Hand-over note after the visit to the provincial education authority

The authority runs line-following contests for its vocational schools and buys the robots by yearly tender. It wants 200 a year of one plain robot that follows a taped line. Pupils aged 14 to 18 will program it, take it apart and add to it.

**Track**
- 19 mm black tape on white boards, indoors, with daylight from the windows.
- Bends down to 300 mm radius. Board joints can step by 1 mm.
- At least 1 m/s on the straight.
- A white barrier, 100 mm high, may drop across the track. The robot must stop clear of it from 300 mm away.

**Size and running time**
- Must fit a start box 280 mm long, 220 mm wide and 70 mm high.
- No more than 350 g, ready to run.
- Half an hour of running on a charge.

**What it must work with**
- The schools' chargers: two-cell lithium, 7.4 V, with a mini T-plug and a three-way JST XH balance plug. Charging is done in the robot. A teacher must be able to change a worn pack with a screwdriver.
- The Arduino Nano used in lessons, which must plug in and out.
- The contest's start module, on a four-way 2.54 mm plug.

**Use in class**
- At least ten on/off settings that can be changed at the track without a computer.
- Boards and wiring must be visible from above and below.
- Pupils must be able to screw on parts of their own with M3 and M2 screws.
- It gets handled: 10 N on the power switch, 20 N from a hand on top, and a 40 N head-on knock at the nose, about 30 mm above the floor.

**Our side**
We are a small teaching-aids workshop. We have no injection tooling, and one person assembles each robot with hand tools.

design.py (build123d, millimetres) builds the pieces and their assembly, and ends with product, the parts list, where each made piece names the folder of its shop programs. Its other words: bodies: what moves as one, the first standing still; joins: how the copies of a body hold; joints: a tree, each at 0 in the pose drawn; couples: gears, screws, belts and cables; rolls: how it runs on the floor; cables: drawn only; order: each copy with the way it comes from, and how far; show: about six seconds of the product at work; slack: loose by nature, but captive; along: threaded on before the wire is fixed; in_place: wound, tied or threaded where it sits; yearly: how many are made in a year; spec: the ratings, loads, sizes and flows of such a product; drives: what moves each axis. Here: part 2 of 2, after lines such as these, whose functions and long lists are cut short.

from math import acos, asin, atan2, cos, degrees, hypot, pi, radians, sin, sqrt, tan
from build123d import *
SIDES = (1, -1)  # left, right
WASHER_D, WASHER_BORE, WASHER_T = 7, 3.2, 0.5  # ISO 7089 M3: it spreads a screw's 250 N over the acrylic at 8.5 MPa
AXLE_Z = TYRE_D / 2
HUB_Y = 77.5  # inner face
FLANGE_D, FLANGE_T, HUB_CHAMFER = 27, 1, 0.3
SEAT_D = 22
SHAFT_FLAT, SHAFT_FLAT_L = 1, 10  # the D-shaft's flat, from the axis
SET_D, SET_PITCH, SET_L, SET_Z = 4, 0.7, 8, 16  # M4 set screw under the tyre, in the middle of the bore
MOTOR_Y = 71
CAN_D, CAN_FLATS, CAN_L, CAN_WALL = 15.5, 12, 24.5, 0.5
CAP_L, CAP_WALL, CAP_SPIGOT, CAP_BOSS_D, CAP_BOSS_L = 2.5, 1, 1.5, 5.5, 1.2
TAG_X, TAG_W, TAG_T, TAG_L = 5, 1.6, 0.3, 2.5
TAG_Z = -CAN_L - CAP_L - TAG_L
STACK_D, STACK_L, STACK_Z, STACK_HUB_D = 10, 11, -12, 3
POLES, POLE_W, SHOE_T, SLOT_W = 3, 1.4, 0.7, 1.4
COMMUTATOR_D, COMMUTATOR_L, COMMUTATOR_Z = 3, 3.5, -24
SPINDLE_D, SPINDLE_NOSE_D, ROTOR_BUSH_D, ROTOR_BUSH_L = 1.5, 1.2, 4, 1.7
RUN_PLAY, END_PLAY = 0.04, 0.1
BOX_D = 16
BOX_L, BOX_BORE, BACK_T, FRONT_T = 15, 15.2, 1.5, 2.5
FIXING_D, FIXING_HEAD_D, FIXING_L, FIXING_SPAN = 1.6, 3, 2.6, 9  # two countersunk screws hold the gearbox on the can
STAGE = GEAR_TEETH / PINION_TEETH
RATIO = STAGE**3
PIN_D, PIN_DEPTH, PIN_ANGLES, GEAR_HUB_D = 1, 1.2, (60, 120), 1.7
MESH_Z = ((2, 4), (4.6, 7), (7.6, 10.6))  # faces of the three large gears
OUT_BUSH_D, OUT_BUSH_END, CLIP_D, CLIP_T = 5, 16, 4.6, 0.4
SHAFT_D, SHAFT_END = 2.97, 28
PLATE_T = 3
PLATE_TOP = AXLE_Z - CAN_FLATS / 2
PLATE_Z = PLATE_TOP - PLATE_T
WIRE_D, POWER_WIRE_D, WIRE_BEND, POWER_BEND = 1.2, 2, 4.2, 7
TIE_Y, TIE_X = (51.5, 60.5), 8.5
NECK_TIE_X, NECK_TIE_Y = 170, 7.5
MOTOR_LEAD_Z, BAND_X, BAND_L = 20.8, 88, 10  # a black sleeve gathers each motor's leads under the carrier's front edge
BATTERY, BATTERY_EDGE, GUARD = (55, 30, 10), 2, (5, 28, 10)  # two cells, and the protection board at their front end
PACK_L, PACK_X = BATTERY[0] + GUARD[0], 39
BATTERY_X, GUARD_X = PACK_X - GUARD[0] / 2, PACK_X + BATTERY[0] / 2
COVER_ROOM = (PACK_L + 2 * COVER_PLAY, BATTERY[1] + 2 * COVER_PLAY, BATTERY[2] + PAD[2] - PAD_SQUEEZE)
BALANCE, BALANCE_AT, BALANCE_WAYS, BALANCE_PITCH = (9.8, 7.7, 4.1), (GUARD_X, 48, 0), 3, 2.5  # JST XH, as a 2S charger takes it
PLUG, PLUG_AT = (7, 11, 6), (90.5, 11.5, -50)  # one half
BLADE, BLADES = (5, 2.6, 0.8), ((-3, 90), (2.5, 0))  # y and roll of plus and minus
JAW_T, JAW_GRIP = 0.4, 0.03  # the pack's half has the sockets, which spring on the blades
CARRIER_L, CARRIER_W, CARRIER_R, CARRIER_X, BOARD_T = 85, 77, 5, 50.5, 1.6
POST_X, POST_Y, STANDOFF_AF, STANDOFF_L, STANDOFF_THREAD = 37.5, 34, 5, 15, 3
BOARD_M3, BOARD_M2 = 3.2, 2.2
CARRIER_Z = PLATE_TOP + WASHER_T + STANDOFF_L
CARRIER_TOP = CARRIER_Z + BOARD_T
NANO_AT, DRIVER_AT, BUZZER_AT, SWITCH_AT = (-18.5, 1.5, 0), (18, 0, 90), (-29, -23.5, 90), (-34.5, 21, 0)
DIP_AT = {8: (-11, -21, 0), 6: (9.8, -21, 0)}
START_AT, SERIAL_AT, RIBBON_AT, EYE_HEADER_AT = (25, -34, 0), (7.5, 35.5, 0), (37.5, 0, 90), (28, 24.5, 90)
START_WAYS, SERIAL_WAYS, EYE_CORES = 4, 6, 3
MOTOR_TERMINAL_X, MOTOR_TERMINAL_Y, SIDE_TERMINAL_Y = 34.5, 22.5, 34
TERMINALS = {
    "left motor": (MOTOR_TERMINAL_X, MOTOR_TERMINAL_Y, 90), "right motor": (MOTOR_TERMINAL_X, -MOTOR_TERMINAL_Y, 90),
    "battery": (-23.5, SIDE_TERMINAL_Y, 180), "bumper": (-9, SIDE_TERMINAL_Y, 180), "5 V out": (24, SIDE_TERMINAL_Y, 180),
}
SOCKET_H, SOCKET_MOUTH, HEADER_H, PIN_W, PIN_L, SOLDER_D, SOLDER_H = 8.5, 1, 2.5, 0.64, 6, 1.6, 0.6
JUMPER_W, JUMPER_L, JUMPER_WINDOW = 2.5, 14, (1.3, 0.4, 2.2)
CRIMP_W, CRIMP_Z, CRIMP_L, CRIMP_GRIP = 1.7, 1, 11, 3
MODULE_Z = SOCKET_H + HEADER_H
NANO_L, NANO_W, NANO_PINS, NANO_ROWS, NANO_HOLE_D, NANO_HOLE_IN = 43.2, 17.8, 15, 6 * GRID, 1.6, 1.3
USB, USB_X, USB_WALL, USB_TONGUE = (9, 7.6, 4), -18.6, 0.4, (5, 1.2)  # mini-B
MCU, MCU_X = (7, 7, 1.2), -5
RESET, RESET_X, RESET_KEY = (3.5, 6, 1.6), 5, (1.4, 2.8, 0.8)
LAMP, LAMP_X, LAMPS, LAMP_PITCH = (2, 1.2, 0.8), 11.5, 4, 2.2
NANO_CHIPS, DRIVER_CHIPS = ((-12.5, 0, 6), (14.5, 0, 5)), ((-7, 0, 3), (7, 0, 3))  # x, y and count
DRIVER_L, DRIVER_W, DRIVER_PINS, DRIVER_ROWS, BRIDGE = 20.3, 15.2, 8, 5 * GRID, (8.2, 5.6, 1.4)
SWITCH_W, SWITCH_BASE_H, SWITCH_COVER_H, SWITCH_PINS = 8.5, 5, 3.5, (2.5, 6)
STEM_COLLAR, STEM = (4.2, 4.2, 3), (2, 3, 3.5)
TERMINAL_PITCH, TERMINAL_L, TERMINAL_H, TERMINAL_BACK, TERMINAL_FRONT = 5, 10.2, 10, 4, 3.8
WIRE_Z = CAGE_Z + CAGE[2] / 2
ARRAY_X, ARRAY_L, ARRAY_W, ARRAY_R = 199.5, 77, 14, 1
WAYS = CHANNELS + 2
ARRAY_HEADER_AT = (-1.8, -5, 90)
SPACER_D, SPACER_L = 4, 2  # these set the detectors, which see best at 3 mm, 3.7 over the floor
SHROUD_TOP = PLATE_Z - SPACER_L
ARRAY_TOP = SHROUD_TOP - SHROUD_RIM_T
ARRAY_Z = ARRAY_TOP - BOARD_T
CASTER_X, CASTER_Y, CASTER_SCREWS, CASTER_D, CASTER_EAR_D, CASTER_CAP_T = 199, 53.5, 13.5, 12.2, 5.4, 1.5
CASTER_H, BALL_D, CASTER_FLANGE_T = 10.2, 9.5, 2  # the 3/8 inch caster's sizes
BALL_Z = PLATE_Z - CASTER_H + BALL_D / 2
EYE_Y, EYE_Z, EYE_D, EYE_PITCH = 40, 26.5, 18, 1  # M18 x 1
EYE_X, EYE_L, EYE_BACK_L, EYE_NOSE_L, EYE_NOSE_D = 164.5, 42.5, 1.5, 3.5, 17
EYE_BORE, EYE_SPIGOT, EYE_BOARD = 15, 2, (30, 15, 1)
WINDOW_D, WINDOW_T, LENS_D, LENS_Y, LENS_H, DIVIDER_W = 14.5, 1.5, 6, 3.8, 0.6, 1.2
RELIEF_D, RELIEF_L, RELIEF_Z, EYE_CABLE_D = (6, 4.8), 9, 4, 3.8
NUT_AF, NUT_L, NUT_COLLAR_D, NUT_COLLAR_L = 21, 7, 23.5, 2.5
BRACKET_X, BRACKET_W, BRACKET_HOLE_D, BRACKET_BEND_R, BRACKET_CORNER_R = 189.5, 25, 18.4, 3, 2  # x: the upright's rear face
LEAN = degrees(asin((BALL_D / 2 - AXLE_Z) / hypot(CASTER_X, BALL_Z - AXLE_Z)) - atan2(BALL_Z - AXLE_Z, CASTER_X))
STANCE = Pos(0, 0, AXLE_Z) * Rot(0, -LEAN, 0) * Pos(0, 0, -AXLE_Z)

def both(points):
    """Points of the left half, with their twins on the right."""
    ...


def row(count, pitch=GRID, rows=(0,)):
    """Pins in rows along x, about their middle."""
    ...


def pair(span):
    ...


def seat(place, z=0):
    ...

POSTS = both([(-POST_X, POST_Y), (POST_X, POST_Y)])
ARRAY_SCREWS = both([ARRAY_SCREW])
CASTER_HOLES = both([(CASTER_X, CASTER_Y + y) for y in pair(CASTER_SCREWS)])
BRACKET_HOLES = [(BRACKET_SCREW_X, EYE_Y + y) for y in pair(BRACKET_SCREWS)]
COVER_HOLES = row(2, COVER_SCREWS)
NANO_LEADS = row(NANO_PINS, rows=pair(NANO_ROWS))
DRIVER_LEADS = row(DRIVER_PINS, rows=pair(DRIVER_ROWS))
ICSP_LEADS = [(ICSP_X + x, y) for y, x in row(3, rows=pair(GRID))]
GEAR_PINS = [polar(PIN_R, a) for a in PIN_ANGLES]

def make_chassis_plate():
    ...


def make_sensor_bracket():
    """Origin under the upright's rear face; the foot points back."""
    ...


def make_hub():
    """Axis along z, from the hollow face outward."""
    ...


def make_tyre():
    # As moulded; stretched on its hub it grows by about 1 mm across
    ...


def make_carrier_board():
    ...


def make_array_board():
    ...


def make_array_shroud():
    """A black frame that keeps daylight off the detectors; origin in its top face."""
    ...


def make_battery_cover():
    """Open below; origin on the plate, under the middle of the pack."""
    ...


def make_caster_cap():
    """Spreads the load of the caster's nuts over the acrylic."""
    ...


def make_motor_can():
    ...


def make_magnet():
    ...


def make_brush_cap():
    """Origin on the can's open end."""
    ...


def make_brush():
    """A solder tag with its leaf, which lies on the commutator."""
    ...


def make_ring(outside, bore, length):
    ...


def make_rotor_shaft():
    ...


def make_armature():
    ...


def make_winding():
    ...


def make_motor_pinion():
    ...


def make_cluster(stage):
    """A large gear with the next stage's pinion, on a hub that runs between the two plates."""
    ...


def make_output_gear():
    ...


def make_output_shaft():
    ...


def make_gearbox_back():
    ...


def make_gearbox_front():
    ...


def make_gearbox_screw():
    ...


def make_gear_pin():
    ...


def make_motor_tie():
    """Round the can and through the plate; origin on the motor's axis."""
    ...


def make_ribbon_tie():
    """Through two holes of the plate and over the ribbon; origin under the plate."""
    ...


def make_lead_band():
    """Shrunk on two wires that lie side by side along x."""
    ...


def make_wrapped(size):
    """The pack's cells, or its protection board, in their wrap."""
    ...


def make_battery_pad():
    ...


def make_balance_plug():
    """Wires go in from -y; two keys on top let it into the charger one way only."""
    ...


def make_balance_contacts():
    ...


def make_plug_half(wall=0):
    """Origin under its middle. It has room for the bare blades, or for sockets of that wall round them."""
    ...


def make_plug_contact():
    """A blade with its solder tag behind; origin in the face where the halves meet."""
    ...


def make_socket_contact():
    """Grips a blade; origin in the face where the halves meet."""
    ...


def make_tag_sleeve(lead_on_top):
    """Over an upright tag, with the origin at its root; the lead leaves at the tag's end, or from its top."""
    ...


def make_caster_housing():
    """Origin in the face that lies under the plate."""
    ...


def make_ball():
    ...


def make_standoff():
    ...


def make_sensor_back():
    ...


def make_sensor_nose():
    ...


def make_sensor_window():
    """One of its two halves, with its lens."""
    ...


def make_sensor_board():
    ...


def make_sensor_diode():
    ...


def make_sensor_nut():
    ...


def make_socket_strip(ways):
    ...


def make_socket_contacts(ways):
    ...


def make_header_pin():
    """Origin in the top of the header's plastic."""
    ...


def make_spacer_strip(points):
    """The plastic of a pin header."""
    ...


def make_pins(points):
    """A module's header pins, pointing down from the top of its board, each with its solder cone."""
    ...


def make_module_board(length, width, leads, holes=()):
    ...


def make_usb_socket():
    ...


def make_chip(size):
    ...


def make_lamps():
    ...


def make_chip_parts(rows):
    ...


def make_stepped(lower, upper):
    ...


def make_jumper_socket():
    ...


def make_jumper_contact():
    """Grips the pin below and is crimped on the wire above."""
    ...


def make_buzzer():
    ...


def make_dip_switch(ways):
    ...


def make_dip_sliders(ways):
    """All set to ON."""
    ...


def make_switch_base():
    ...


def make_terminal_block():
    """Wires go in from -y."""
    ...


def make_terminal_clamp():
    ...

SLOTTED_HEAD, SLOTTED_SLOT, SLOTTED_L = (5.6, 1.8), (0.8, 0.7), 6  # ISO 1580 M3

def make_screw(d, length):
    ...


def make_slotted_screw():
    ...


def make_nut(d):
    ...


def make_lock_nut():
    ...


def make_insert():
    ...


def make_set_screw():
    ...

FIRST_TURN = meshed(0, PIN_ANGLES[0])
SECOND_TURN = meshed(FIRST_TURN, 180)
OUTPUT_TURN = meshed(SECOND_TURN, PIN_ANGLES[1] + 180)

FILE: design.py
MOTORS = [Pos(0, s * MOTOR_Y, AXLE_Z) * Rot(-90 * s, 0, 0) for s in SIDES]
HUBS = [m * Pos(0, 0, HUB_Y - MOTOR_Y) for m in MOTORS]
CARRIER = Pos(CARRIER_X, 0, CARRIER_TOP)
NANO, DRIVER = CARRIER * seat(NANO_AT), CARRIER * seat(DRIVER_AT)
MODULE_TOP = Pos(0, 0, MODULE_Z + BOARD_T)
SWITCH = CARRIER * seat(SWITCH_AT)
ARRAY_HEADER = Pos(ARRAY_X, 0, ARRAY_TOP) * seat(ARRAY_HEADER_AT)
JUMPERS = [header * Pos(x, y, HEADER_H) for header, ways in ((CARRIER * seat(RIBBON_AT), WAYS), (ARRAY_HEADER, WAYS), (CARRIER * seat(EYE_HEADER_AT), EYE_CORES)) for x, y in row(ways)]
CLAMPS = {name: [CARRIER * seat(place) * Pos(*p) for p in row(2, TERMINAL_PITCH)] for name, place in TERMINALS.items()}
EYE = Pos(EYE_X, EYE_Y, EYE_Z) * Rot(0, 90, 0)
T_PLUG, BALANCE_PLUG, COVER = seat(PLUG_AT, PLATE_TOP), seat(BALANCE_AT, PLATE_TOP), Pos(PACK_X, 0, PLATE_TOP)
POLE_AT = [T_PLUG * Pos(0, y, PLUG[2] / 2) for y, _ in BLADES]
CONTACTS = [place * Rot(roll, 0, 0) for place, (_, roll) in zip(POLE_AT, BLADES)]
FLIP = Rot(180, 0, 0)

if __name__ == "__main__":
    hub, tyre, set_screw, motor_tie, standoff = make_hub(), make_tyre(), make_set_screw(), make_motor_tie(), make_standoff()
    can, magnet, brush_cap, brush = make_motor_can(), make_magnet(), make_brush_cap(), make_brush()
    rotor_shaft, armature, winding, pinion = make_rotor_shaft(), make_armature(), make_winding(), make_motor_pinion()
    rotor_bush = make_ring(ROTOR_BUSH_D, SPINDLE_D + RUN_PLAY, ROTOR_BUSH_L)
    commutator = make_ring(COMMUTATOR_D, SPINDLE_D, COMMUTATOR_L)
    sleeve, box_back, box_front, gear_pin = make_ring(BOX_D, BOX_BORE, BOX_L), make_gearbox_back(), make_gearbox_front(), make_gear_pin()
    box_screw = make_gearbox_screw()
    first, second, output_gear, output_shaft = make_cluster(0), make_cluster(1), make_output_gear(), make_output_shaft()
    output_bush = make_ring(OUT_BUSH_D, SHAFT_D + RUN_PLAY, OUT_BUSH_END - MESH_Z[2][1] - 3 * END_PLAY)
    housing, ball, caster_cap = make_caster_housing(), make_ball(), make_caster_cap()
    long_socket, short_socket = make_socket_strip(NANO_PINS), make_socket_strip(DRIVER_PINS)
    long_strip, short_strip = make_spacer_strip(row(NANO_PINS)), make_spacer_strip(row(DRIVER_PINS))
    long_contacts, short_contacts = make_socket_contacts(NANO_PINS), make_socket_contacts(DRIVER_PINS)
    ribbon_header, header_pin = make_spacer_strip(row(WAYS)), make_header_pin()
    jumper, jumper_contact, block, clamp = make_jumper_socket(), make_jumper_contact(), make_terminal_block(), make_terminal_clamp()
    sensor_nut, diode, window, lead_band = make_sensor_nut(), make_sensor_diode(), make_sensor_window(), make_lead_band()
    blade, jaw = make_plug_contact(), make_socket_contact()
    m3x6, m3x8, m3x10, m3x12, m2x10, m2x12 = make_slotted_screw(), make_screw(3, 8), make_screw(3, 10), make_screw(3, 12), make_screw(2, 10), make_screw(2, 12)
    washer, insert = make_ring(WASHER_D, WASHER_BORE, WASHER_T), make_insert()
    m2_nut, lock_nut, spacer = make_nut(2), make_lock_nut(), make_ring(SPACER_D, BOARD_M2, SPACER_L)
    nano_holes = both([(s * (NANO_L / 2 - NANO_HOLE_IN), NANO_ROWS / 2) for s in SIDES])

    assembly = Compound(children=[
        Pos(0, 0, PLATE_Z) * make_chassis_plate(),  # Chassis plate-1
        *[h * hub for h in HUBS],  # Hub
        *[h * Pos(0, 0, FLANGE_T) * tyre for h in HUBS],  # Tyre
        *[h * Pos(SHAFT_FLAT + SET_L, 0, SET_Z) * Rot(0, 90, 0) * set_screw for h in HUBS],  # Set screw
        *[m * can for m in MOTORS],  # Motor can
        *[m * Pos(0, 0, STACK_Z) * Rot(0, 0, a) * magnet for m in MOTORS for a in (0, 180)],  # Magnet
        *[m * Pos(0, 0, -CAN_L) * brush_cap for m in MOTORS],  # Brush cap
        *[m * Rot(0, 0, a) * brush for m in MOTORS for a in (0, 180)],  # Brush
        *[m * Pos(0, 0, z) * rotor_bush for m in MOTORS for z in (-CAN_WALL, CAP_WALL - CAN_L - CAP_L - ROTOR_BUSH_L)],  # Rotor bush
        *[m * rotor_shaft for m in MOTORS],  # Rotor shaft
        *[m * Pos(0, 0, STACK_Z) * armature for m in MOTORS],  # Armature
        *[m * Pos(0, 0, STACK_Z) * Rot(0, 0, 360 * i / POLES) * winding for m in MOTORS for i in range(POLES)],  # Winding
        *[m * Pos(0, 0, COMMUTATOR_Z) * commutator for m in MOTORS],  # Commutator
        *[m * pinion for m in MOTORS],  # Motor pinion
        *[m * sleeve for m in MOTORS],  # Gearbox sleeve
        *[m * box_back for m in MOTORS],  # Gearbox back plate
        *[m * Pos(x, 0, BACK_T) * box_screw for m in MOTORS for x in pair(FIXING_SPAN)],  # Gearbox screw
        *[m * Pos(0, 0, BOX_L - FRONT_T) * box_front for m in MOTORS],  # Gearbox front plate
        *[m * Pos(x, y, BACK_T - PIN_DEPTH) * gear_pin for m in MOTORS for x, y in GEAR_PINS],  # Gear pin
        *[m * Pos(*GEAR_PINS[0]) * Rot(0, 0, FIRST_TURN) * first for m in MOTORS],  # First cluster gear
        *[m * Pos(*GEAR_PINS[1]) * Rot(0, 0, SECOND_TURN) * second for m in MOTORS],  # Second cluster gear
        *[m * Rot(0, 0, OUTPUT_TURN) * output_gear for m in MOTORS],  # Output gear
        *[m * output_shaft for m in MOTORS],  # Output shaft
        *[m * Pos(0, 0, MESH_Z[2][1] + 3 * END_PLAY) * output_bush for m in MOTORS],  # Output bush
        *[Pos(0, s * y, AXLE_Z) * motor_tie for s in SIDES for y in TIE_Y],  # Motor tie
        *[Pos(CASTER_X, s * CASTER_Y, PLATE_Z) * housing for s in SIDES],  # Caster housing
        *[Pos(CASTER_X, s * CASTER_Y, BALL_Z) * ball for s in SIDES],  # Caster ball
        *[Pos(CASTER_X, s * CASTER_Y, PLATE_TOP) * caster_cap for s in SIDES],  # Caster cap
        *[Pos(x, y, PLATE_Z - CASTER_FLANGE_T) * FLIP * m2x10 for x, y in CASTER_HOLES],  # Caster screw
        *[Pos(x, y, PLATE_TOP + CASTER_CAP_T) * m2_nut for x, y in CASTER_HOLES],  # Caster nut
        *[Pos(ARRAY_X + x, y, SHROUD_TOP) * spacer for x, y in ARRAY_SCREWS],  # Array spacer
        Pos(ARRAY_X, 0, SHROUD_TOP) * make_array_shroud(),  # Array shroud-1
        Pos(ARRAY_X, 0, ARRAY_Z) * make_array_board(),  # Array board-1
        *[Pos(ARRAY_X + x, y, ARRAY_Z) * FLIP * m2x12 for x, y in ARRAY_SCREWS],  # Array screw
        *[Pos(ARRAY_X + x, y, PLATE_TOP) * m2_nut for x, y in ARRAY_SCREWS],  # Array nut
        *[Pos(CARRIER_X + x, y, PLATE_TOP + WASHER_T) * standoff for x, y in POSTS],  # Standoff
        *[Pos(CARRIER_X + x, y, z) * washer for z in (PLATE_Z - WASHER_T, PLATE_TOP) for x, y in POSTS],  # Standoff washer
        *[Pos(CARRIER_X + x, y, PLATE_Z - WASHER_T) * FLIP * m3x10 for x, y in POSTS],  # Standoff screw
        *[CARRIER * Pos(x, y) * m3x6 for x, y in POSTS],  # Carrier screw
        Pos(CARRIER_X, 0, CARRIER_Z) * make_carrier_board(),  # Carrier board-1
        *[NANO * Pos(0, y) * long_socket for y in pair(NANO_ROWS)],  # Nano socket
        *[NANO * Pos(0, y) * long_contacts for y in pair(NANO_ROWS)],  # Nano socket contacts
        NANO * Pos(0, 0, MODULE_Z) * make_module_board(NANO_L, NANO_W, NANO_LEADS + ICSP_LEADS, nano_holes),  # Nano board-1
        *[NANO * Pos(0, y, SOCKET_H) * long_strip for y in pair(NANO_ROWS)],  # Nano header
        NANO * MODULE_TOP * make_pins(NANO_LEADS),  # Nano pins-1
        NANO * MODULE_TOP * Pos(USB_X, 0) * make_usb_socket(),  # Nano USB socket-1
        NANO * MODULE_TOP * Pos(MCU_X, 0) * Rot(0, 0, 45) * make_chip(MCU),  # Nano controller-1
        NANO * MODULE_TOP * Pos(RESET_X, 0) * make_stepped(RESET, RESET_KEY),  # Nano reset key-1
        NANO * MODULE_TOP * Pos(LAMP_X, 0) * make_lamps(),  # Nano indicators-1
        NANO * MODULE_TOP * make_chip_parts(NANO_CHIPS),  # Nano small parts-1
        NANO * MODULE_TOP * make_spacer_strip(ICSP_LEADS),  # Nano ICSP header-1
        NANO * Pos(0, 0, MODULE_Z) * FLIP * make_pins(ICSP_LEADS),  # Nano ICSP pins-1
        *[DRIVER * Pos(0, y) * short_socket for y in pair(DRIVER_ROWS)],  # Driver socket
        *[DRIVER * Pos(0, y) * short_contacts for y in pair(DRIVER_ROWS)],  # Driver socket contacts
        DRIVER * Pos(0, 0, MODULE_Z) * make_module_board(DRIVER_L, DRIVER_W, DRIVER_LEADS),  # Driver board-1
        *[DRIVER * Pos(0, y, SOCKET_H) * short_strip for y in pair(DRIVER_ROWS)],  # Driver header
        DRIVER * MODULE_TOP * make_pins(DRIVER_LEADS),  # Driver pins-1
        DRIVER * MODULE_TOP * make_chip(BRIDGE),  # Driver chip-1
        DRIVER * MODULE_TOP * make_chip_parts(DRIVER_CHIPS),  # Driver small parts-1
        CARRIER * seat(BUZZER_AT) * make_buzzer(),  # Buzzer-1
        CARRIER * seat(DIP_AT[8]) * make_dip_switch(8),  # Channel switch-1
        CARRIER * seat(DIP_AT[8]) * make_dip_sliders(8),  # Channel sliders-1
        CARRIER * seat(DIP_AT[6]) * make_dip_switch(6),  # Option switch-1
        CARRIER * seat(DIP_AT[6]) * make_dip_sliders(6),  # Option sliders-1
        SWITCH * make_switch_base(),  # Power switch-1
        SWITCH * Pos(0, 0, SWITCH_BASE_H) * make_chip((SWITCH_W, SWITCH_W, SWITCH_COVER_H)),  # Power switch cover-1
        SWITCH * Pos(0, 0, SWITCH_BASE_H + SWITCH_COVER_H) * make_stepped(STEM_COLLAR, STEM),  # Power switch stem-1
        CARRIER * seat(START_AT) * make_socket_strip(START_WAYS),  # Start socket-1
        CARRIER * seat(START_AT) * make_socket_contacts(START_WAYS),  # Start socket contacts-1
        CARRIER * seat(SERIAL_AT) * make_socket_strip(SERIAL_WAYS),  # Serial socket-1
        CARRIER * seat(SERIAL_AT) * make_socket_contacts(SERIAL_WAYS),  # Serial socket contacts-1
        *[CARRIER * seat(place) * block for place in TERMINALS.values()],  # Terminal block
        *[place * clamp for places in CLAMPS.values() for place in places],  # Terminal clamp
        *[place * ribbon_header for place in (CARRIER * seat(RIBBON_AT), ARRAY_HEADER)],  # Ribbon header
        CARRIER * seat(EYE_HEADER_AT) * make_spacer_strip(row(EYE_CORES)),  # Sensor header-1
        *[place * header_pin for place in JUMPERS],  # Header pin
        *[place * jumper for place in JUMPERS],  # Jumper socket
        *[place * jumper_contact for place in JUMPERS],  # Jumper contact
        Pos(NECK_TIE_X, 0, PLATE_Z) * make_ribbon_tie(),  # Ribbon tie-1
        *[Pos(BAND_X, s * MOTOR_TERMINAL_Y, MOTOR_LEAD_Z) * lead_band for s in SIDES],  # Motor lead sleeve
        Pos(BATTERY_X, 0, PLATE_TOP) * make_wrapped(BATTERY),  # Battery-1
        Pos(GUARD_X, 0, PLATE_TOP) * make_wrapped(GUARD),  # Battery protection board-1
        COVER * make_battery_cover(),  # Battery cover-1
        Pos(BATTERY_X, 0, PLATE_TOP + COVER_ROOM[2]) * make_battery_pad(),  # Battery pad-1
        *[COVER * Pos(x, y) * FLIP * insert for x, y in COVER_HOLES],  # Cover insert
        *[Pos(PACK_X + x, y, PLATE_Z - WASHER_T) * washer for x, y in COVER_HOLES],  # Cover washer
        *[Pos(PACK_X + x, y, PLATE_Z - WASHER_T) * FLIP * m3x8 for x, y in COVER_HOLES],  # Cover screw
        BALANCE_PLUG * make_balance_plug(),  # Balance plug-1
        BALANCE_PLUG * make_balance_contacts(),  # Balance plug contacts-1
        T_PLUG * Pos(-PLUG[0] / 2, 0) * make_plug_half(),  # Battery plug-1
        T_PLUG * Pos(PLUG[0] / 2, 0) * make_plug_half(JAW_T),  # Battery socket-1
        *[place * blade for place in CONTACTS],  # Battery plug contact
        *[place * jaw for place in CONTACTS],  # Battery socket contact
        POLE_AT[0] * Pos(PLUG[0], 0) * make_tag_sleeve(True),  # Pack lead sleeve-1
        POLE_AT[0] * Pos(-PLUG[0], 0) * Rot(0, 0, 180) * make_tag_sleeve(False),  # Supply lead sleeve-1
        Pos(BRACKET_X, EYE_Y, PLATE_TOP) * make_sensor_bracket(),  # Sensor bracket-1
        *[Pos(x, y, PLATE_TOP + PLATE_T) * m3x12 for x, y in BRACKET_HOLES],  # Bracket screw
        *[Pos(x, y, PLATE_Z) * FLIP * lock_nut for x, y in BRACKET_HOLES],  # Bracket nut
        EYE * make_ring(EYE_D, EYE_BORE, EYE_L),  # Obstacle sensor barrel-1
        EYE * make_sensor_back(),  # Obstacle sensor back-1
        EYE * Pos(0, 0, EYE_L) * make_sensor_nose(),  # Obstacle sensor nose-1
        *[EYE * Pos(0, 0, EYE_L + EYE_NOSE_L - WINDOW_T) * Rot(0, 0, a) * window for a in (0, 180)],  # Obstacle sensor window
        EYE * Pos(0, 0, EYE_SPIGOT) * make_sensor_board(),  # Obstacle sensor board-1
        *[EYE * Pos(0, y, EYE_SPIGOT + EYE_BOARD[0]) * diode for y in pair(2 * LENS_Y)],  # Obstacle sensor diode
        *[Pos(x, EYE_Y, EYE_Z) * Rot(0, a, 0) * sensor_nut for x, a in ((BRACKET_X, -90), (BRACKET_X + PLATE_T, 90))],  # Sensor nut
    ])
    assembly.locate(STANCE)


def at(*point):
    """A place on the robot, as it stands on the floor."""
    point = point[0].position if len(point) == 1 else point
    return [round(v, 4) for v in (STANCE * Pos(*point)).position]


def way(x, y, z):
    return [round(v, 6) for v in (Rot(0, -LEAN, 0) * Pos(Vector(x, y, z).normalized())).position]


def copies(piece, *numbers):
    return [f"{piece}-{n}" for n in numbers]


def share(piece, unit, each=1):
    """The copies of a piece that belong to the first or second of two like units."""
    return copies(piece, *range(unit * each - each + 1, unit * each + 1))


def bought(name, finish, material, grams, **more):
    return {"bought": name, "finish": finish, "material": material, "grams": grams, **more}


def socket_strip(piece, ways):
    name, grams = f"socket strip 1 x {ways}, 2.54 mm", round(0.04 * ways, 2)
    return {piece: bought(name, "black plastic", "PBT", grams), f"{piece} contacts": bought(name, "tin", "brass", grams)}


def thread(male, d, pitch, start, end):
    return [{"male": male, "d": d, "pitch": pitch, "from": [0, 0, start], "to": [0, 0, end]}]


def lead(d, colour, *points):
    """A cable on the chassis through points that are (place, direction)."""
    return {"d": d, "finish": f"{colour} plastic", "through": [["chassis", at(*p), way(*v)] for p, v in points]}


def spot(place, x=0, y=0, z=0):
    return tuple((place * Pos(x, y, z)).position)


UP, DOWN, AHEAD, BACK, LEFT = (0, 0, 1), (0, 0, -1), (1, 0, 0), (-1, 0, 0), (0, 1, 0)
RED, BLUE = "#c8201e", "#14509b"
RIBBON_COLOURS = ("#9a5a3c", "#c8283c", "#e06428", "#d8c81e", "#0f8c6e", BLUE, "#8c3278", "#8c8c8c", "#dcdcdc", "black")
# The ribbon's middle line: x, y, z, its slope in degrees, and the steps in y and z from wire to wire
RIBBON_PATH = [(84, -12.5, 51.5, 0, 1.3, 0), (93, -12, 47.5, -35, 1.3, 0), (103, -11.5, 41.5, -25, 1.3, 0.2), (115, -9.5, 38.7, 0, 1.3, 0.35),
               (131, -7, 39.5, 3, 1.3, 0.4), (151, -4, 38.5, -10, 1.3, 0.35), (161.5, -2.5, 28, -88, 1.3, 0), (161.8, -1.5, 18, -85, 1.3, 0),
               (NECK_TIE_X, 0, PLATE_TOP + WIRE_D / 2, 0, WIRE_D, 0), (182, -1.5, 16, 45, 1.5, 0.2)]
# The obstacle sensor's cable, beside the ribbon and round in a loop over the carrier: places and directions
EYE_CABLE_PATH = [((141, 35.5, 32), (-1, -0.6, 0)), ((123, 23, 29.5), (-1, -0.8, -0.15)), ((104, 5.5, 32.5), (-1, -0.8, 0.6)), ((93.5, -0.5, 43), (-0.8, -0.2, 1)),
                  ((80, -0.5, 53.5), (-1, 0.25, 0.3)), ((68, 12.5, 54.5), (-0.05, 1, -0.12)), ((71.5, 22, 52.5), (1, 1, -0.35))]
CORE_SPREAD = (-0.7, 1, 0)
# Leads under the carrier
MOTOR_LEAD_TURN, MOTOR_LEAD_RUN_X, MOTOR_LEAD_LOOP = (2, 31, 17), 22, 16
PACK_LEAD_Z, BALANCE_LEAD_Z, LEAD_GAP = 17, PLATE_TOP + BALANCE[2] / 2, 0.3
# Both pairs of power leads lie in loops, with slack to draw the T-plug well clear of the carrier: the corners of the red and of the black lead
PACK_LOOPS, PACK_RAMP = ((81, 35), (82.5, 38)), (-8, 0)
SUPPLY_PATHS = ([(75, 25.5, 13.5), (58, 20, 13.5), (31, 20, 11), (31, 38.5, 11), (58, 38.5, 13), (58, 48, 25.5)],
                [(79, 29.5, 13.5), (57.5, 22.2, 13.5), (33.3, 22.2, 11), (33.3, 36.2, 11), (60.3, 36.2, 13), (60.3, 45.2, 25.5)])
SUPPLY_LOOP_Y = (50, 47)


def aimed(place, x, y, z):
    return tuple(Vector(spot(place, x, y, z)) - place.position)


def moved(point, *step):
    return tuple(Vector(point) + Vector(*step))


def crimp(socket):
    """Where a wire's end lies in its socket, and where it comes out."""
    return spot(socket, z=CRIMP_Z + CRIMP_L - CRIMP_GRIP), spot(socket, z=JUMPER_L)


def ribbon_wire(i):
    """Up from the carrier, folded back into the ribbon, down under the tie, and fanned out to the array."""
    across = i - (WAYS - 1) / 2
    (first, start), (last, end) = crimp(JUMPERS[i]), crimp(JUMPERS[WAYS + i])
    run = [((x, y + across * dy, z + across * dz), (cos(radians(slope)), (RIBBON_PATH[min(k + 1, len(RIBBON_PATH) - 1)][1] - y) / 15, sin(radians(slope))))
           for k, (x, y, z, slope, dy, dz) in enumerate(RIBBON_PATH)]
    over = moved(start, -WIRE_BEND, 0, WIRE_BEND)
    fold = Vector(run[0][0]) - Vector(over)
    apex = moved(over, fold / 2 - Vector(fold.length / 2, 0, 0))
    return lead(WIRE_D, RIBBON_COLOURS[i], (first, UP), (start, UP), (over, BACK), (apex, tuple(fold)), *run,
                (moved(end, -WIRE_BEND, 0, WIRE_BEND), AHEAD), (end, DOWN), (last, DOWN))


def sensor_core(i):
    (sheath, heading), (last, end) = EYE_CABLE_PATH[-1], crimp(JUMPERS[2 * WAYS + i])
    start = moved(sheath, Vector(CORE_SPREAD) * (i - 1))
    return lead(WIRE_D, (RED, "black", BLUE)[i], (start, heading), (moved(end, 0, 0, WIRE_BEND / 2), DOWN), (last, DOWN))


def bent(radius, first, *corners):
    """Places and directions along straight runs from corner to corner, with a bend of that radius at each."""
    points = [Vector(p) for p in (first, *corners)]
    runs = [(b - a).normalized() for a, b in zip(points, points[1:])]
    stops = [(points[0], runs[0])]
    for corner, into, out in zip(points[1:], runs, runs[1:]):
        half = radians(into.get_angle(out)) / 2
        apex = corner + (out - into).normalized() * radius * (1 / cos(half) - 1)
        stops += [(corner - into * radius * tan(half), into), (apex, (into + out).normalized()), (corner + out * radius * tan(half), out)]
    stops.append((points[-1], runs[-1]))
    return [(tuple(p), tuple(v)) for (p, v), (before, _) in zip(stops, [(points[0] - runs[0], None), *stops]) if (p - before).length > WIRE_D / 2]


def motor_lead(unit, pole):
    """From a brush's tag, under the carrier and through the sleeve, and up round the carrier's front edge into the terminal."""
    s, clamp = SIDES[unit], CLAMPS[("left motor", "right motor")[unit]][pole]
    x, y, z = spot(clamp, z=WIRE_Z)
    tag = spot(MOTORS[unit], (1 if pole != unit else -1) * TAG_X, 0, TAG_Z)
    turn, out = (tag[0] + MOTOR_LEAD_TURN[0], s * MOTOR_LEAD_TURN[1], MOTOR_LEAD_TURN[2]), x + MOTOR_LEAD_LOOP
    paired = s * MOTOR_TERMINAL_Y + pair(WIRE_D)[pole]
    return lead(WIRE_D, "white", (tag, (0, -s, 0)), (turn, (1, -2 * s, 0.3)), ((MOTOR_LEAD_RUN_X, y, MOTOR_LEAD_Z), AHEAD),
                *bent(WIRE_BEND, (BAND_X - BAND_L / 2, paired, MOTOR_LEAD_Z), (out, paired, MOTOR_LEAD_Z), (out, y, z), (x, y, z)))


def pack_lead(pole):
    """From the protection board, out of the cover, round a loop, over the T-plug, and down onto its front tag."""
    x, (turn_x, y), along, high = GUARD_X - pair(POWER_WIRE_D + LEAD_GAP)[pole], PACK_LOOPS[pole], PLUG[0] + BLADE[0] / 2, BLADE[1] / 2 + POWER_BEND
    ramp = [(*spot(POLE_AT[pole], PACK_RAMP[0])[:2], PACK_LEAD_Z), spot(POLE_AT[pole], PACK_RAMP[1], 0, high)]
    return lead(POWER_WIRE_D, (RED, "black")[pole], *bent(POWER_BEND, (x, GUARD[1] / 2, PACK_LEAD_Z), (x, y, PACK_LEAD_Z), (turn_x, y, PACK_LEAD_Z), *ramp,
                                                         spot(POLE_AT[pole], along, 0, high), spot(POLE_AT[pole], along, 0, BLADE[1 + pole] / 2)))


def supply_lead(pole):
    """From the T-plug's rear tag, in an S under the carrier, and up round its left side into the battery terminal."""
    x, y, z = spot(CLAMPS["battery"][1 - pole], z=WIRE_Z)
    return lead(POWER_WIRE_D, (RED, "black")[pole], *bent(POWER_BEND, spot(POLE_AT[pole], -PLUG[0] - BLADE[0]), *SUPPLY_PATHS[pole], (x, SUPPLY_LOOP_Y[pole], z), (x, y, z)))


def balance_lead(i):
    """Minus, the tap between the cells, and plus, from the protection board to the plug on the open deck."""
    (start, _), (end, _) = row(BALANCE_WAYS, WIRE_D + LEAD_GAP)[i], row(BALANCE_WAYS, BALANCE_PITCH)[i]
    return lead(WIRE_D, ("black", BLUE, RED)[i], *[((GUARD_X + start, y, BALANCE_LEAD_Z), LEFT) for y in (GUARD[1] / 2, POST_Y)],
                *[(spot(BALANCE_PLUG, end, y, BALANCE[2] / 2), LEFT) for y in (-BALANCE[1] / 2, 0)])


eye_cable = lead(EYE_CABLE_D, "black", (spot(EYE, -RELIEF_Z, 0, EYE_SPIGOT), BACK), (spot(EYE, -RELIEF_Z, 0, -EYE_BACK_L - RELIEF_L), BACK), *EYE_CABLE_PATH)

GEARMOTOR = "16 mm gearmotor 6 V 790 rpm, 050 motor with 12.7:1 spur gearbox"
NANO_MODULE, DRIVER_MODULE = "Arduino Nano V3 module 5 V", "TB6612FNG dual motor driver module 1.2 A"
PROXIMITY = "E18-D80NK infrared proximity sensor M18 5 V"
CASTER, TERMINAL, PUSH_SWITCH = "3/8 inch ball caster", "screw terminal block 2-way 5 mm 10 A", "latching push switch 8.5 x 8.5 2-pole"
MALE_PLUG, FEMALE_PLUG, PIN_HEADER = "mini T-plug 10 A, male", "mini T-plug 10 A, female", "break-away pin header, one row, 2.54 mm"
PACK, XH_PLUG = "lithium polymer pack 2S 7.4 V 450 mAh with protection and thermistor", "JST XH 3-way balance plug"
MOTOR_FIXED = {"Motor can": 1, "Magnet": 2, "Brush cap": 1, "Brush": 2, "Rotor bush": 2, "Gearbox sleeve": 1, "Gearbox back plate": 1,
               "Gearbox screw": 2, "Gearbox front plate": 1, "Gear pin": 2, "Output bush": 1}
MOTOR_MOVING = {"rotor": {"Rotor shaft": 1, "Armature": 1, "Winding": POLES, "Commutator": 1, "Motor pinion": 1}, "first gear": {"First cluster gear": 1},
                "second gear": {"Second cluster gear": 1}, "wheel": {"Output shaft": 1, "Output gear": 1}}
UNITS = ((1, "left"), (2, "right"))
parts_of = lambda pieces, unit: [c for piece, each in pieces.items() for c in share(piece, unit, each)]
gearmotor = lambda unit: [c for pieces in (MOTOR_FIXED, *MOTOR_MOVING.values()) for c in parts_of(pieces, unit)]
NANO_PARTS = ["Nano board-1", "Nano header-1", "Nano header-2", "Nano pins-1", "Nano USB socket-1", "Nano controller-1", "Nano reset key-1",
              "Nano indicators-1", "Nano small parts-1", "Nano ICSP header-1", "Nano ICSP pins-1"]
DRIVER_PARTS = ["Driver board-1", "Driver header-1", "Driver header-2", "Driver pins-1", "Driver chip-1", "Driver small parts-1"]
EYE_PARTS = [f"Obstacle sensor {p}" for p in ("barrel-1", "back-1", "nose-1", "window-1", "window-2", "board-1", "diode-1", "diode-2")]
SOCKETS = [[f"{name} socket-{n}", f"{name} socket contacts-{n}"] for name, count in (("Nano", 2), ("Driver", 2), ("Start", 1), ("Serial", 1)) for n in range(1, count + 1)]
HEADER_PINS = copies("Header pin", *range(1, len(JUMPERS) + 1))
RIBBON_PINS, ARRAY_PINS, EYE_PINS = HEADER_PINS[:WAYS], HEADER_PINS[WAYS:2 * WAYS], HEADER_PINS[2 * WAYS:]
# The units that are soldered to the carrier; the last part of each has leads, and so has every pin and clamp.
SOLDERED = [*SOCKETS, ["Ribbon header-1", *RIBBON_PINS], ["Sensor header-1", *EYE_PINS], ["Buzzer-1"],
            ["Channel sliders-1", "Channel switch-1"], ["Option sliders-1", "Option switch-1"], ["Power switch stem-1", "Power switch cover-1", "Power switch-1"],
            *[[f"Terminal block-{n}", *share("Terminal clamp", n, 2)] for n in range(1, len(TERMINALS) + 1)]]
FOUR = (1, 2, 3, 4)
put = lambda names, direction, travel: {"put": names, "from": way(*direction), "travel": travel}

# The motor gives 10,000 rpm free and stalls at 5.5 mN m and 1.05 A on 6 V; three stages pass 73%. Estimated
WHEEL_SPEED, WHEEL_PEAK = 10000 / RATIO * 6, 0.0055 * RATIO * 0.73

product = {
    "name": "Basic line following robot",
    "yearly": 200,
    "pieces": {
        "Chassis plate": {"folder": "chassis_plate", "material": "acrylic", "finish": "clear"},
        "Sensor bracket": {"folder": "sensor_bracket", "material": "acrylic", "finish": "clear"},
        "Caster cap": {"folder": "caster_cap", "material": "acrylic", "finish": "black plastic"},
        "Hub": {"folder": "hub", "material": "aluminium 6061-T6", "finish": "aluminium",
                "threads": [{"male": False, "d": SET_D, "pitch": SET_PITCH, "from": [SEAT_D / 2, 0, SET_Z], "to": [0, 0, SET_Z]}]},
        "Tyre": {"folder": "tyre", "material": "silicone", "finish": "#c01e1e rubber"},
        "Carrier board": {"folder": "carrier_board", "material": "FR4", "finish": "#c0201c plastic"},
        "Array board": {"folder": "array_board", "material": "FR4", "finish": "#a01420 plastic"},
        "Array shroud": {"folder": "array_shroud", "material": "PETG", "finish": "black plastic"},
        "Battery cover": {"folder": "battery_cover", "material": "PETG", "finish": "black plastic"},
        "Motor can": bought(GEARMOTOR, "zinc steel", "steel", 4.6),
        "Magnet": bought(GEARMOTOR, "dark grey plastic", "ferrite", 1.3),
        "Brush cap": bought(GEARMOTOR, "grey plastic", "PA6", 0.4),
        "Brush": bought(GEARMOTOR, "bronze", "phosphor bronze", 0.05),
        "Rotor bush": bought(GEARMOTOR, "bronze", "sintered bronze", 0.12),
        "Rotor shaft": bought(GEARMOTOR, "steel", "steel", 0.4),
        "Armature": bought(GEARMOTOR, "steel", "steel", 3),
        "Winding": bought(GEARMOTOR, "copper", "copper", 0.55),
        "Commutator": bought(GEARMOTOR, "copper", "copper", 0.1),
        "Motor pinion": bought(GEARMOTOR, "brass", "brass", 0.07),
        "Gearbox sleeve": bought(GEARMOTOR, "stainless steel", "steel", 2.3),
        "Gearbox back plate": bought(GEARMOTOR, "brass", "brass", 3),
        "Gearbox front plate": bought(GEARMOTOR, "brass", "brass", 3.3),
        "Gearbox screw": bought(GEARMOTOR, "zinc steel", "steel", 0.05),
        "Gear pin": bought(GEARMOTOR, "steel", "steel", 0.08),

        "First cluster gear": bought(GEARMOTOR, "steel", "steel", 0.5),
        "Second cluster gear": bought(GEARMOTOR, "steel", "steel", 0.6),
        "Output gear": bought(GEARMOTOR, "steel", "steel", 0.4),
        "Output shaft": bought(GEARMOTOR, "steel", "steel", 1.1),
        "Output bush": bought(GEARMOTOR, "bronze", "sintered bronze", 0.45),
        "Motor tie": bought("cable tie 2.5 x 100", "black plastic", "PA6", 0.25, flexible=True),
        "Ribbon tie": bought("cable tie 2.5 x 100", "black plastic", "PA6", 0.2, flexible=True),
        "Caster housing": bought(CASTER, "black plastic", "ABS", 0.5),
        "Caster ball": bought(CASTER, "steel", "steel", 3.5),
        "Standoff": bought("hexagon standoff M3 x 15, female both ends", "nickel", "brass", 1.9, threads=thread(False, STANDOFF_THREAD, 0.5, 0, STANDOFF_L)),
        **socket_strip("Nano socket", NANO_PINS),
        "Nano board": bought(NANO_MODULE, "#1c4a78 plastic", "FR4", 2.8),
        "Nano header": bought(NANO_MODULE, "black plastic", "PBT", 0.3),
        "Nano pins": bought(NANO_MODULE, "tin", "brass", 1.2),
        "Nano USB socket": bought(NANO_MODULE, "brass", "brass", 0.8),
        "Nano controller": bought(NANO_MODULE, "dark grey plastic", "epoxy", 0.15),
        "Nano reset key": bought(NANO_MODULE, "#d8d4c0 plastic", "PA6", 0.1),
        "Nano indicators": bought(NANO_MODULE, "white plastic", "epoxy", 0.02),
        "Nano small parts": bought(NANO_MODULE, "dark grey plastic", "ceramic", 0.03),
        "Nano ICSP header": bought(NANO_MODULE, "black plastic", "PBT", 0.12),
        "Nano ICSP pins": bought(NANO_MODULE, "brass", "brass", 0.25),
        **socket_strip("Driver socket", DRIVER_PINS),
        "Driver board": bought(DRIVER_MODULE, "#2e6446 plastic", "FR4", 1),
        "Driver header": bought(DRIVER_MODULE, "black plastic", "PBT", 0.16),
        "Driver pins": bought(DRIVER_MODULE, "tin", "brass", 0.6),
        "Driver chip": bought(DRIVER_MODULE, "black plastic", "epoxy", 0.15),
        "Driver small parts": bought(DRIVER_MODULE, "#b08a5a plastic", "ceramic", 0.02),
        "Buzzer": bought("magnetic buzzer 12 x 9.5, 5 V 30 mA", "black plastic", "PBT", 1.7),
        "Channel switch": bought("DIP switch 8-way", "#d02424 plastic", "PBT", 1.5),
        "Channel sliders": bought("DIP switch 8-way", "white plastic", "PA6", 0.05),
        "Option switch": bought("DIP switch 6-way", "#d02424 plastic", "PBT", 1.2),
        "Option sliders": bought("DIP switch 6-way", "white plastic", "PA6", 0.04),
        "Power switch": bought(PUSH_SWITCH, "black plastic", "PA6", 0.5),
        "Power switch cover": bought(PUSH_SWITCH, "#d8d8d4 plastic", "PA6", 0.25),
        "Power switch stem": bought(PUSH_SWITCH, "#1478be plastic", "acetal", 0.1),
        **socket_strip("Start socket", START_WAYS),
        **socket_strip("Serial socket", SERIAL_WAYS),
        "Terminal block": bought(TERMINAL, "#5aa046 plastic", "PA6", 0.6),
        "Terminal clamp": bought(TERMINAL, "nickel", "brass", 0.5),
        "Ribbon header": bought(PIN_HEADER, "black plastic", "PBT", 0.2),
        "Sensor header": bought(PIN_HEADER, "black plastic", "PBT", 0.06),
        "Header pin": bought(PIN_HEADER, "tin", "brass", 0.04),
        "Jumper socket": bought("crimp socket 1-way, 2.54 mm", "black plastic", "PA6", 0.06),
        "Jumper contact": bought("crimp socket 1-way, 2.54 mm", "tin", "phosphor bronze", 0.09),
        "Battery": bought(PACK, "#28282c plastic", "lithium polymer", 28),
        "Battery protection board": bought(PACK, "#c89628 plastic", "FR4", 1.5),
        "Battery pad": bought("self-adhesive foam pad 30 x 20 x 1.5", "black rubber", "foam", 0.1),
        "Balance plug": bought(XH_PLUG, "white plastic", "PA6", 0.2),
        "Balance plug contacts": bought(XH_PLUG, "tin", "phosphor bronze", 0.2),
        "Battery plug": bought(MALE_PLUG, "#6e1e12 plastic", "PA6", 0.5),
        "Battery plug contact": bought(MALE_PLUG, "gold", "brass", 0.3),
        "Battery socket": bought(FEMALE_PLUG, "#6e1e12 plastic", "PA6", 0.5),
        "Battery socket contact": bought(FEMALE_PLUG, "gold", "phosphor bronze", 0.3),
        "Motor lead sleeve": bought("heat-shrink sleeve 3.2 mm", "black plastic", "polyolefin", 0.04, flexible=True),
        "Pack lead sleeve": bought("heat-shrink sleeve 4.8 mm", "#6e1e12 plastic", "polyolefin", 0.05, flexible=True),
        "Supply lead sleeve": bought("heat-shrink sleeve 4.8 mm", "#6e1e12 plastic", "polyolefin", 0.05, flexible=True),
        "Obstacle sensor barrel": bought(PROXIMITY, "#e08a0a plastic", "ABS", 3.6, threads=thread(True, EYE_D, EYE_PITCH, 0, EYE_L)),
        "Obstacle sensor back": bought(PROXIMITY, "#28242c plastic", "ABS", 1),
        "Obstacle sensor nose": bought(PROXIMITY, "#28242c plastic", "ABS", 0.8),
        "Obstacle sensor window": bought(PROXIMITY, "#5a2864 plastic", "acrylic", 0.15),
        "Obstacle sensor board": bought(PROXIMITY, "green plastic", "FR4", 2),
        "Obstacle sensor diode": bought(PROXIMITY, "#3c3c64 plastic", "epoxy", 0.3),
        "Sensor nut": bought("plastic nut M18 x 1", "black plastic", "PA6", 1.2, threads=thread(False, EYE_D, EYE_PITCH, 0, NUT_L)),
        # Screws without a lock nut take a drop of thread lock, of the cyanoacrylate kind that doesn't craze acrylic; M3 is tightened to 0.15 N m, M2 to 0.05,
        # and the set screws to 0.5, which presses the shaft into its bore at 25 MPa.
        "Set screw": {"bought": "ISO4026 M4x8", "finish": "blackened steel"},
        "Caster screw": {"bought": "ISO7045 M2x10"},
        "Caster nut": {"bought": "ISO4032 M2"},
        "Array screw": {"bought": "ISO7045 M2x12"},
        "Array nut": {"bought": "ISO4032 M2"},
        "Array spacer": bought("nylon spacer M2, 4 x 2.2 x 2", "white plastic", "PA6", 0.02),
        "Standoff screw": {"bought": "ISO7045 M3x10"},
        "Standoff washer": {"bought": "ISO7089 M3"},
        "Carrier screw": bought("slotted pan head screw ISO 1580 M3x6", "zinc steel", "steel", 0.6, threads=thread(True, STANDOFF_THREAD, 0.5, 0, -SLOTTED_L)),
        "Cover screw": {"bought": "ISO7045 M3x8"},
        "Cover washer": {"bought": "ISO7089 M3"},
        "Cover insert": {"bought": "INSERT M3x6"},
        "Bracket screw": {"bought": "ISO7045 M3x12"},
        "Bracket nut": {"bought": "ISO10511 M3"},
    },
    "bodies": {
        "chassis": ["Chassis plate-1"],
        **{f"{side} {body}": parts_of(pieces, n) + (parts_of({"Hub": 1, "Tyre": 1, "Set screw": 1}, n) if body == "wheel" else [])
           for n, side in UNITS for body, pieces in MOTOR_MOVING.items()},
        **{f"{side} caster": [f"Caster ball-{n}"] for n, side in UNITS},
    },
    "joins": [
        *[[f"Tyre-{n}", f"Hub-{n}", "press"] for n, _ in UNITS],  # stretched over a flange; it rolls off to reach the set screw
        *[[tie, other, "tie"] for n, _ in UNITS for tie in share("Motor tie", n, 2) for other in (f"Motor can-{n}", "Chassis plate-1")],
        ["Ribbon tie-1", "Chassis plate-1", "tie"],
        ["Battery pad-1", "Battery cover-1", "glue"],
        *[[insert, "Battery cover-1", "press"] for insert in copies("Cover insert", 1, 2)],  # pressed in hot
        *[[f"{plug}-1", "Chassis plate-1", "rests"] for plug in ("Battery plug", "Battery socket", "Balance plug")],  # their leads keep them there
        ["Pack lead sleeve-1", "Battery socket contact-1", "press"], ["Supply lead sleeve-1", "Battery plug contact-1", "press"],  # shrunk on
        *[[part, "Carrier board-1", "solder"] for unit in SOLDERED for part in unit if part == unit[-1] or part.startswith(("Header pin", "Terminal clamp"))],
        *[[f"{module} pins-1", f"{module} board-1", "solder"] for module in ("Nano", "Driver")],
        *[[pin, "Array board-1", "solder"] for pin in ARRAY_PINS],
        *[[strip, contacts, "press"] for strip, contacts in SOCKETS],
        # Plugged in by hand: spring contacts grip the pins
        *[[f"{module} pins-1", f"{module} socket contacts-{n}", "press"] for module in ("Nano", "Driver") for n in (1, 2)],
        *[[f"Battery plug contact-{n}", f"Battery socket contact-{n}", "press"] for n in (1, 2)],
        *[[f"Jumper contact-{n}", pin, "press"] for n, pin in enumerate(HEADER_PINS, 1)],
    ],
    "joints": [
        *[{"name": f"{side} {body}", "type": "hinge", "on": "chassis", "moves": f"{side} {body}", "at": at(MOTORS[n - 1] * Pos(*centre, z)), "axis": way(*LEFT)}
          for n, side in UNITS for body, centre, z in (("wheel", (0, 0), BOX_L), ("second gear", GEAR_PINS[1], BOX_L / 2), ("first gear", GEAR_PINS[0], BOX_L / 2), ("rotor", (0, 0), 0))],
        *[{"name": f"{side} caster", "type": "ball", "on": "chassis", "moves": f"{side} caster", "at": at(CASTER_X, SIDES[n - 1] * CASTER_Y, BALL_Z), "axis": way(*LEFT), "slack": True}
          for n, side in UNITS],
    ],
    "couples": [
        {"follows": f"{side} {follower}", "drive": f"{side} {driver}", "ratio": -STAGE, "between": [f"{pinion}-{n}", f"{gear}-{n}"]}
        for n, side in UNITS for follower, driver, pinion, gear in (("second gear", "wheel", "Second cluster gear", "Output gear"),
                                                                    ("first gear", "second gear", "First cluster gear", "Second cluster gear"),
                                                                    ("rotor", "first gear", "Motor pinion", "First cluster gear"))
    ],
    "drives": [{"joint": f"{side} wheel", "by": [f"Motor can-{n}", f"Armature-{n}"], "rated": round(WHEEL_PEAK / 4, 3), "peak": round(WHEEL_PEAK, 3), "speed": round(WHEEL_SPEED), "brake": False}
               for n, side in UNITS],
    "rolls": {"along": [1, 0, 0], "wheels": [[f"{side} {joint}", f"{piece}-{n}"] for joint, piece in (("wheel", "Tyre"), ("caster.turn", "Caster ball")) for n, side in UNITS]},
    # 7.4 V, 3 A: the pack, through the T-plug, the red and black leads, the battery terminal, a fuse and two transistors back to back.
    #   One blocks a reversed pack; the other is turned on by the power switch, which is the stop. This rail feeds the TB6612FNG (1.2 A a bridge, 3.2 A peak).
    #   A motor stalls at 1.5 A on a full pack, but its tyre slips at 0.4 A. The Nano reads the rail through a divider and a change-over on A7,
    #   so the program can hold the pulses to a mean of 6 V, sound the buzzer at 6.8 V and halt at 6.4 V.
    # The pack's thermistor is wired to its protection board, inside the wrap, which cuts off a cell that is flat, full, hot or shorted.
    #   It is charged in place by a 2S hobby charger, through the T-plug, drawn out in front, and the balance plug, whose three leads end on that board.
    # 5 V, 0.5 A: a Schottky diode and an LF50 on the carrier, for the Nano, the driver's logic, the buzzer, the array (80 to 90 mA) and the obstacle sensor (25 mA).
    #   It holds down to 5.7 V on the motors' rail; both motors starting on a 6.6 V pack leave 5.8 V.
    #   With the switch off, a USB lead feeds this rail alone: the diode keeps it from the motors.
    # Right motor: bridge A, left motor: bridge B, each by two white leads; the bridges brake by shorting them. There are no encoders.
    # Line array: the ribbon, with ground, 5 V and eight signals to A0 to A7. Obstacle sensor: its black cable, with 5 V, ground and a signal to D2.
    "cables": [
        *[ribbon_wire(i) for i in range(WAYS)],
        *[motor_lead(unit, pole) for unit in (0, 1) for pole in (0, 1)],
        *[route(pole) for route in (pack_lead, supply_lead) for pole in (0, 1)],
        *[balance_lead(i) for i in range(BALANCE_WAYS)],
        eye_cable, *[sensor_core(i) for i in range(EYE_CORES)],
    ],
    "order": [
        {"put": ["Chassis plate-1"]},
        put(copies("Standoff washer", *FOUR), DOWN, 10),
        put(copies("Standoff screw", *FOUR), DOWN, 15),
        put(copies("Standoff washer", *[len(POSTS) + n for n in FOUR]), UP, 10),
        put(copies("Standoff", *FOUR), UP, 15),
        *[put([f"Caster housing-{n}", f"Caster ball-{n}"], DOWN, 15) for n, _ in UNITS],
        put(copies("Caster screw", *FOUR), DOWN, 20),
        put(copies("Caster cap", 1, 2), UP, 10),
        put(copies("Caster nut", *FOUR), UP, 10),
        {"group": "array", "steps": [{"put": ["Array board-1"]}, put(["Ribbon header-2", *ARRAY_PINS], UP, 10), put(["Array shroud-1"], UP, 15),
                                     put(copies("Array screw", 1, 2), DOWN, 20), put(copies("Array spacer", 1, 2), UP, 15)]},
        put(["@array"], DOWN, 20),
        put(copies("Array nut", 1, 2), UP, 10),
        *[step for n, side in UNITS for step in (
            {"group": f"{side} drive", "steps": [
                {"put": gearmotor(n)}, put([f"Hub-{n}"], (0, SIDES[n - 1], 0), 25), put([f"Set screw-{n}"], AHEAD, 15), put([f"Tyre-{n}"], (0, SIDES[n - 1], 0), 25)]},
            put([f"@{side} drive"], UP, 30),
            {"put": share("Motor tie", n, 2), "in_place": "tied"})],
        put(copies("Motor lead sleeve", 1, 2), AHEAD, 15),
        # For a new pack, the cover's two screws come out from below, and cover and pack slide out forward under the carrier, leads and all.
        put(["Battery-1", "Battery protection board-1"], UP, 15),
        put(["Balance plug-1", "Balance plug contacts-1"], UP, 15),
        {"group": "battery cover", "steps": [{"put": ["Battery cover-1"]}, put(copies("Cover insert", 1, 2), DOWN, 10), put(["Battery pad-1"], DOWN, 15)]},
        put(["@battery cover"], UP, 20),
        put(copies("Cover washer", 1, 2), DOWN, 10),
        put(copies("Cover screw", 1, 2), DOWN, 15),
        {"group": "supply plug", "steps": [{"put": ["Battery plug-1", *copies("Battery plug contact", 1, 2)]}, put(["Supply lead sleeve-1"], aimed(T_PLUG, -1, 0, 0), 10)]},
        put(["@supply plug"], UP, 25),
        {"group": "carrier", "steps": [{"put": ["Carrier board-1"]}, *[put(parts, UP, 15) for parts in SOLDERED]]},
        put(["@carrier"], UP, 25),
        put(copies("Carrier screw", *FOUR), UP, 15),
        put(NANO_PARTS, UP, 15),
        put(DRIVER_PARTS, UP, 15),
        put(["Sensor bracket-1"], UP, 15),
        put(copies("Bracket screw", 1, 2), UP, 35),
        put(copies("Bracket nut", 1, 2), DOWN, 10),
        {"group": "obstacle sensor", "steps": [{"put": EYE_PARTS}, put(["Sensor nut-1"], AHEAD, 35)]},
        put(["@obstacle sensor"], BACK, 30),
        put(["Sensor nut-2"], AHEAD, 25),
        *[put([f"Jumper socket-{n}", f"Jumper contact-{n}"], UP, 15) for n in range(1, len(JUMPERS) + 1)],
        {"put": ["Ribbon tie-1"], "in_place": "tied"},
        # The pack's half of the T-plug is pushed on last, once every lead is clamped.
        {"group": "pack plug", "steps": [{"put": ["Battery socket-1", *copies("Battery socket contact", 1, 2)]}, put(["Pack lead sleeve-1"], aimed(T_PLUG, 1, 0, 0), 10)]},
        put(["@pack plug"], aimed(T_PLUG, 1, 0, 0), 20),
    ],
    "show": [{"move": {"roll": 180}, "seconds": 1.8}, {"move": {"roll": 180}, "seconds": 0.7}, {"move": {"roll": 320}, "seconds": 1.5}, {"move": {"roll": 0}, "seconds": 2}],
    # The loads are those of handling: a finger on the switch, a hand on the carrier, and a knock on the obstacle sensor.
    "spec": {"grams": 295, "size": [253, 198, None], "volts": 7.4, "run_hours": 0.5,
             "loads": [{"on": "Power switch stem-1", "newtons": 10, "way": [0, 0, -1]}, {"on": "Carrier board-1", "newtons": 20, "way": [0, 0, -1]},
                       {"on": "Obstacle sensor barrel-1", "newtons": 40, "way": [-1, 0, 0]}]},
}
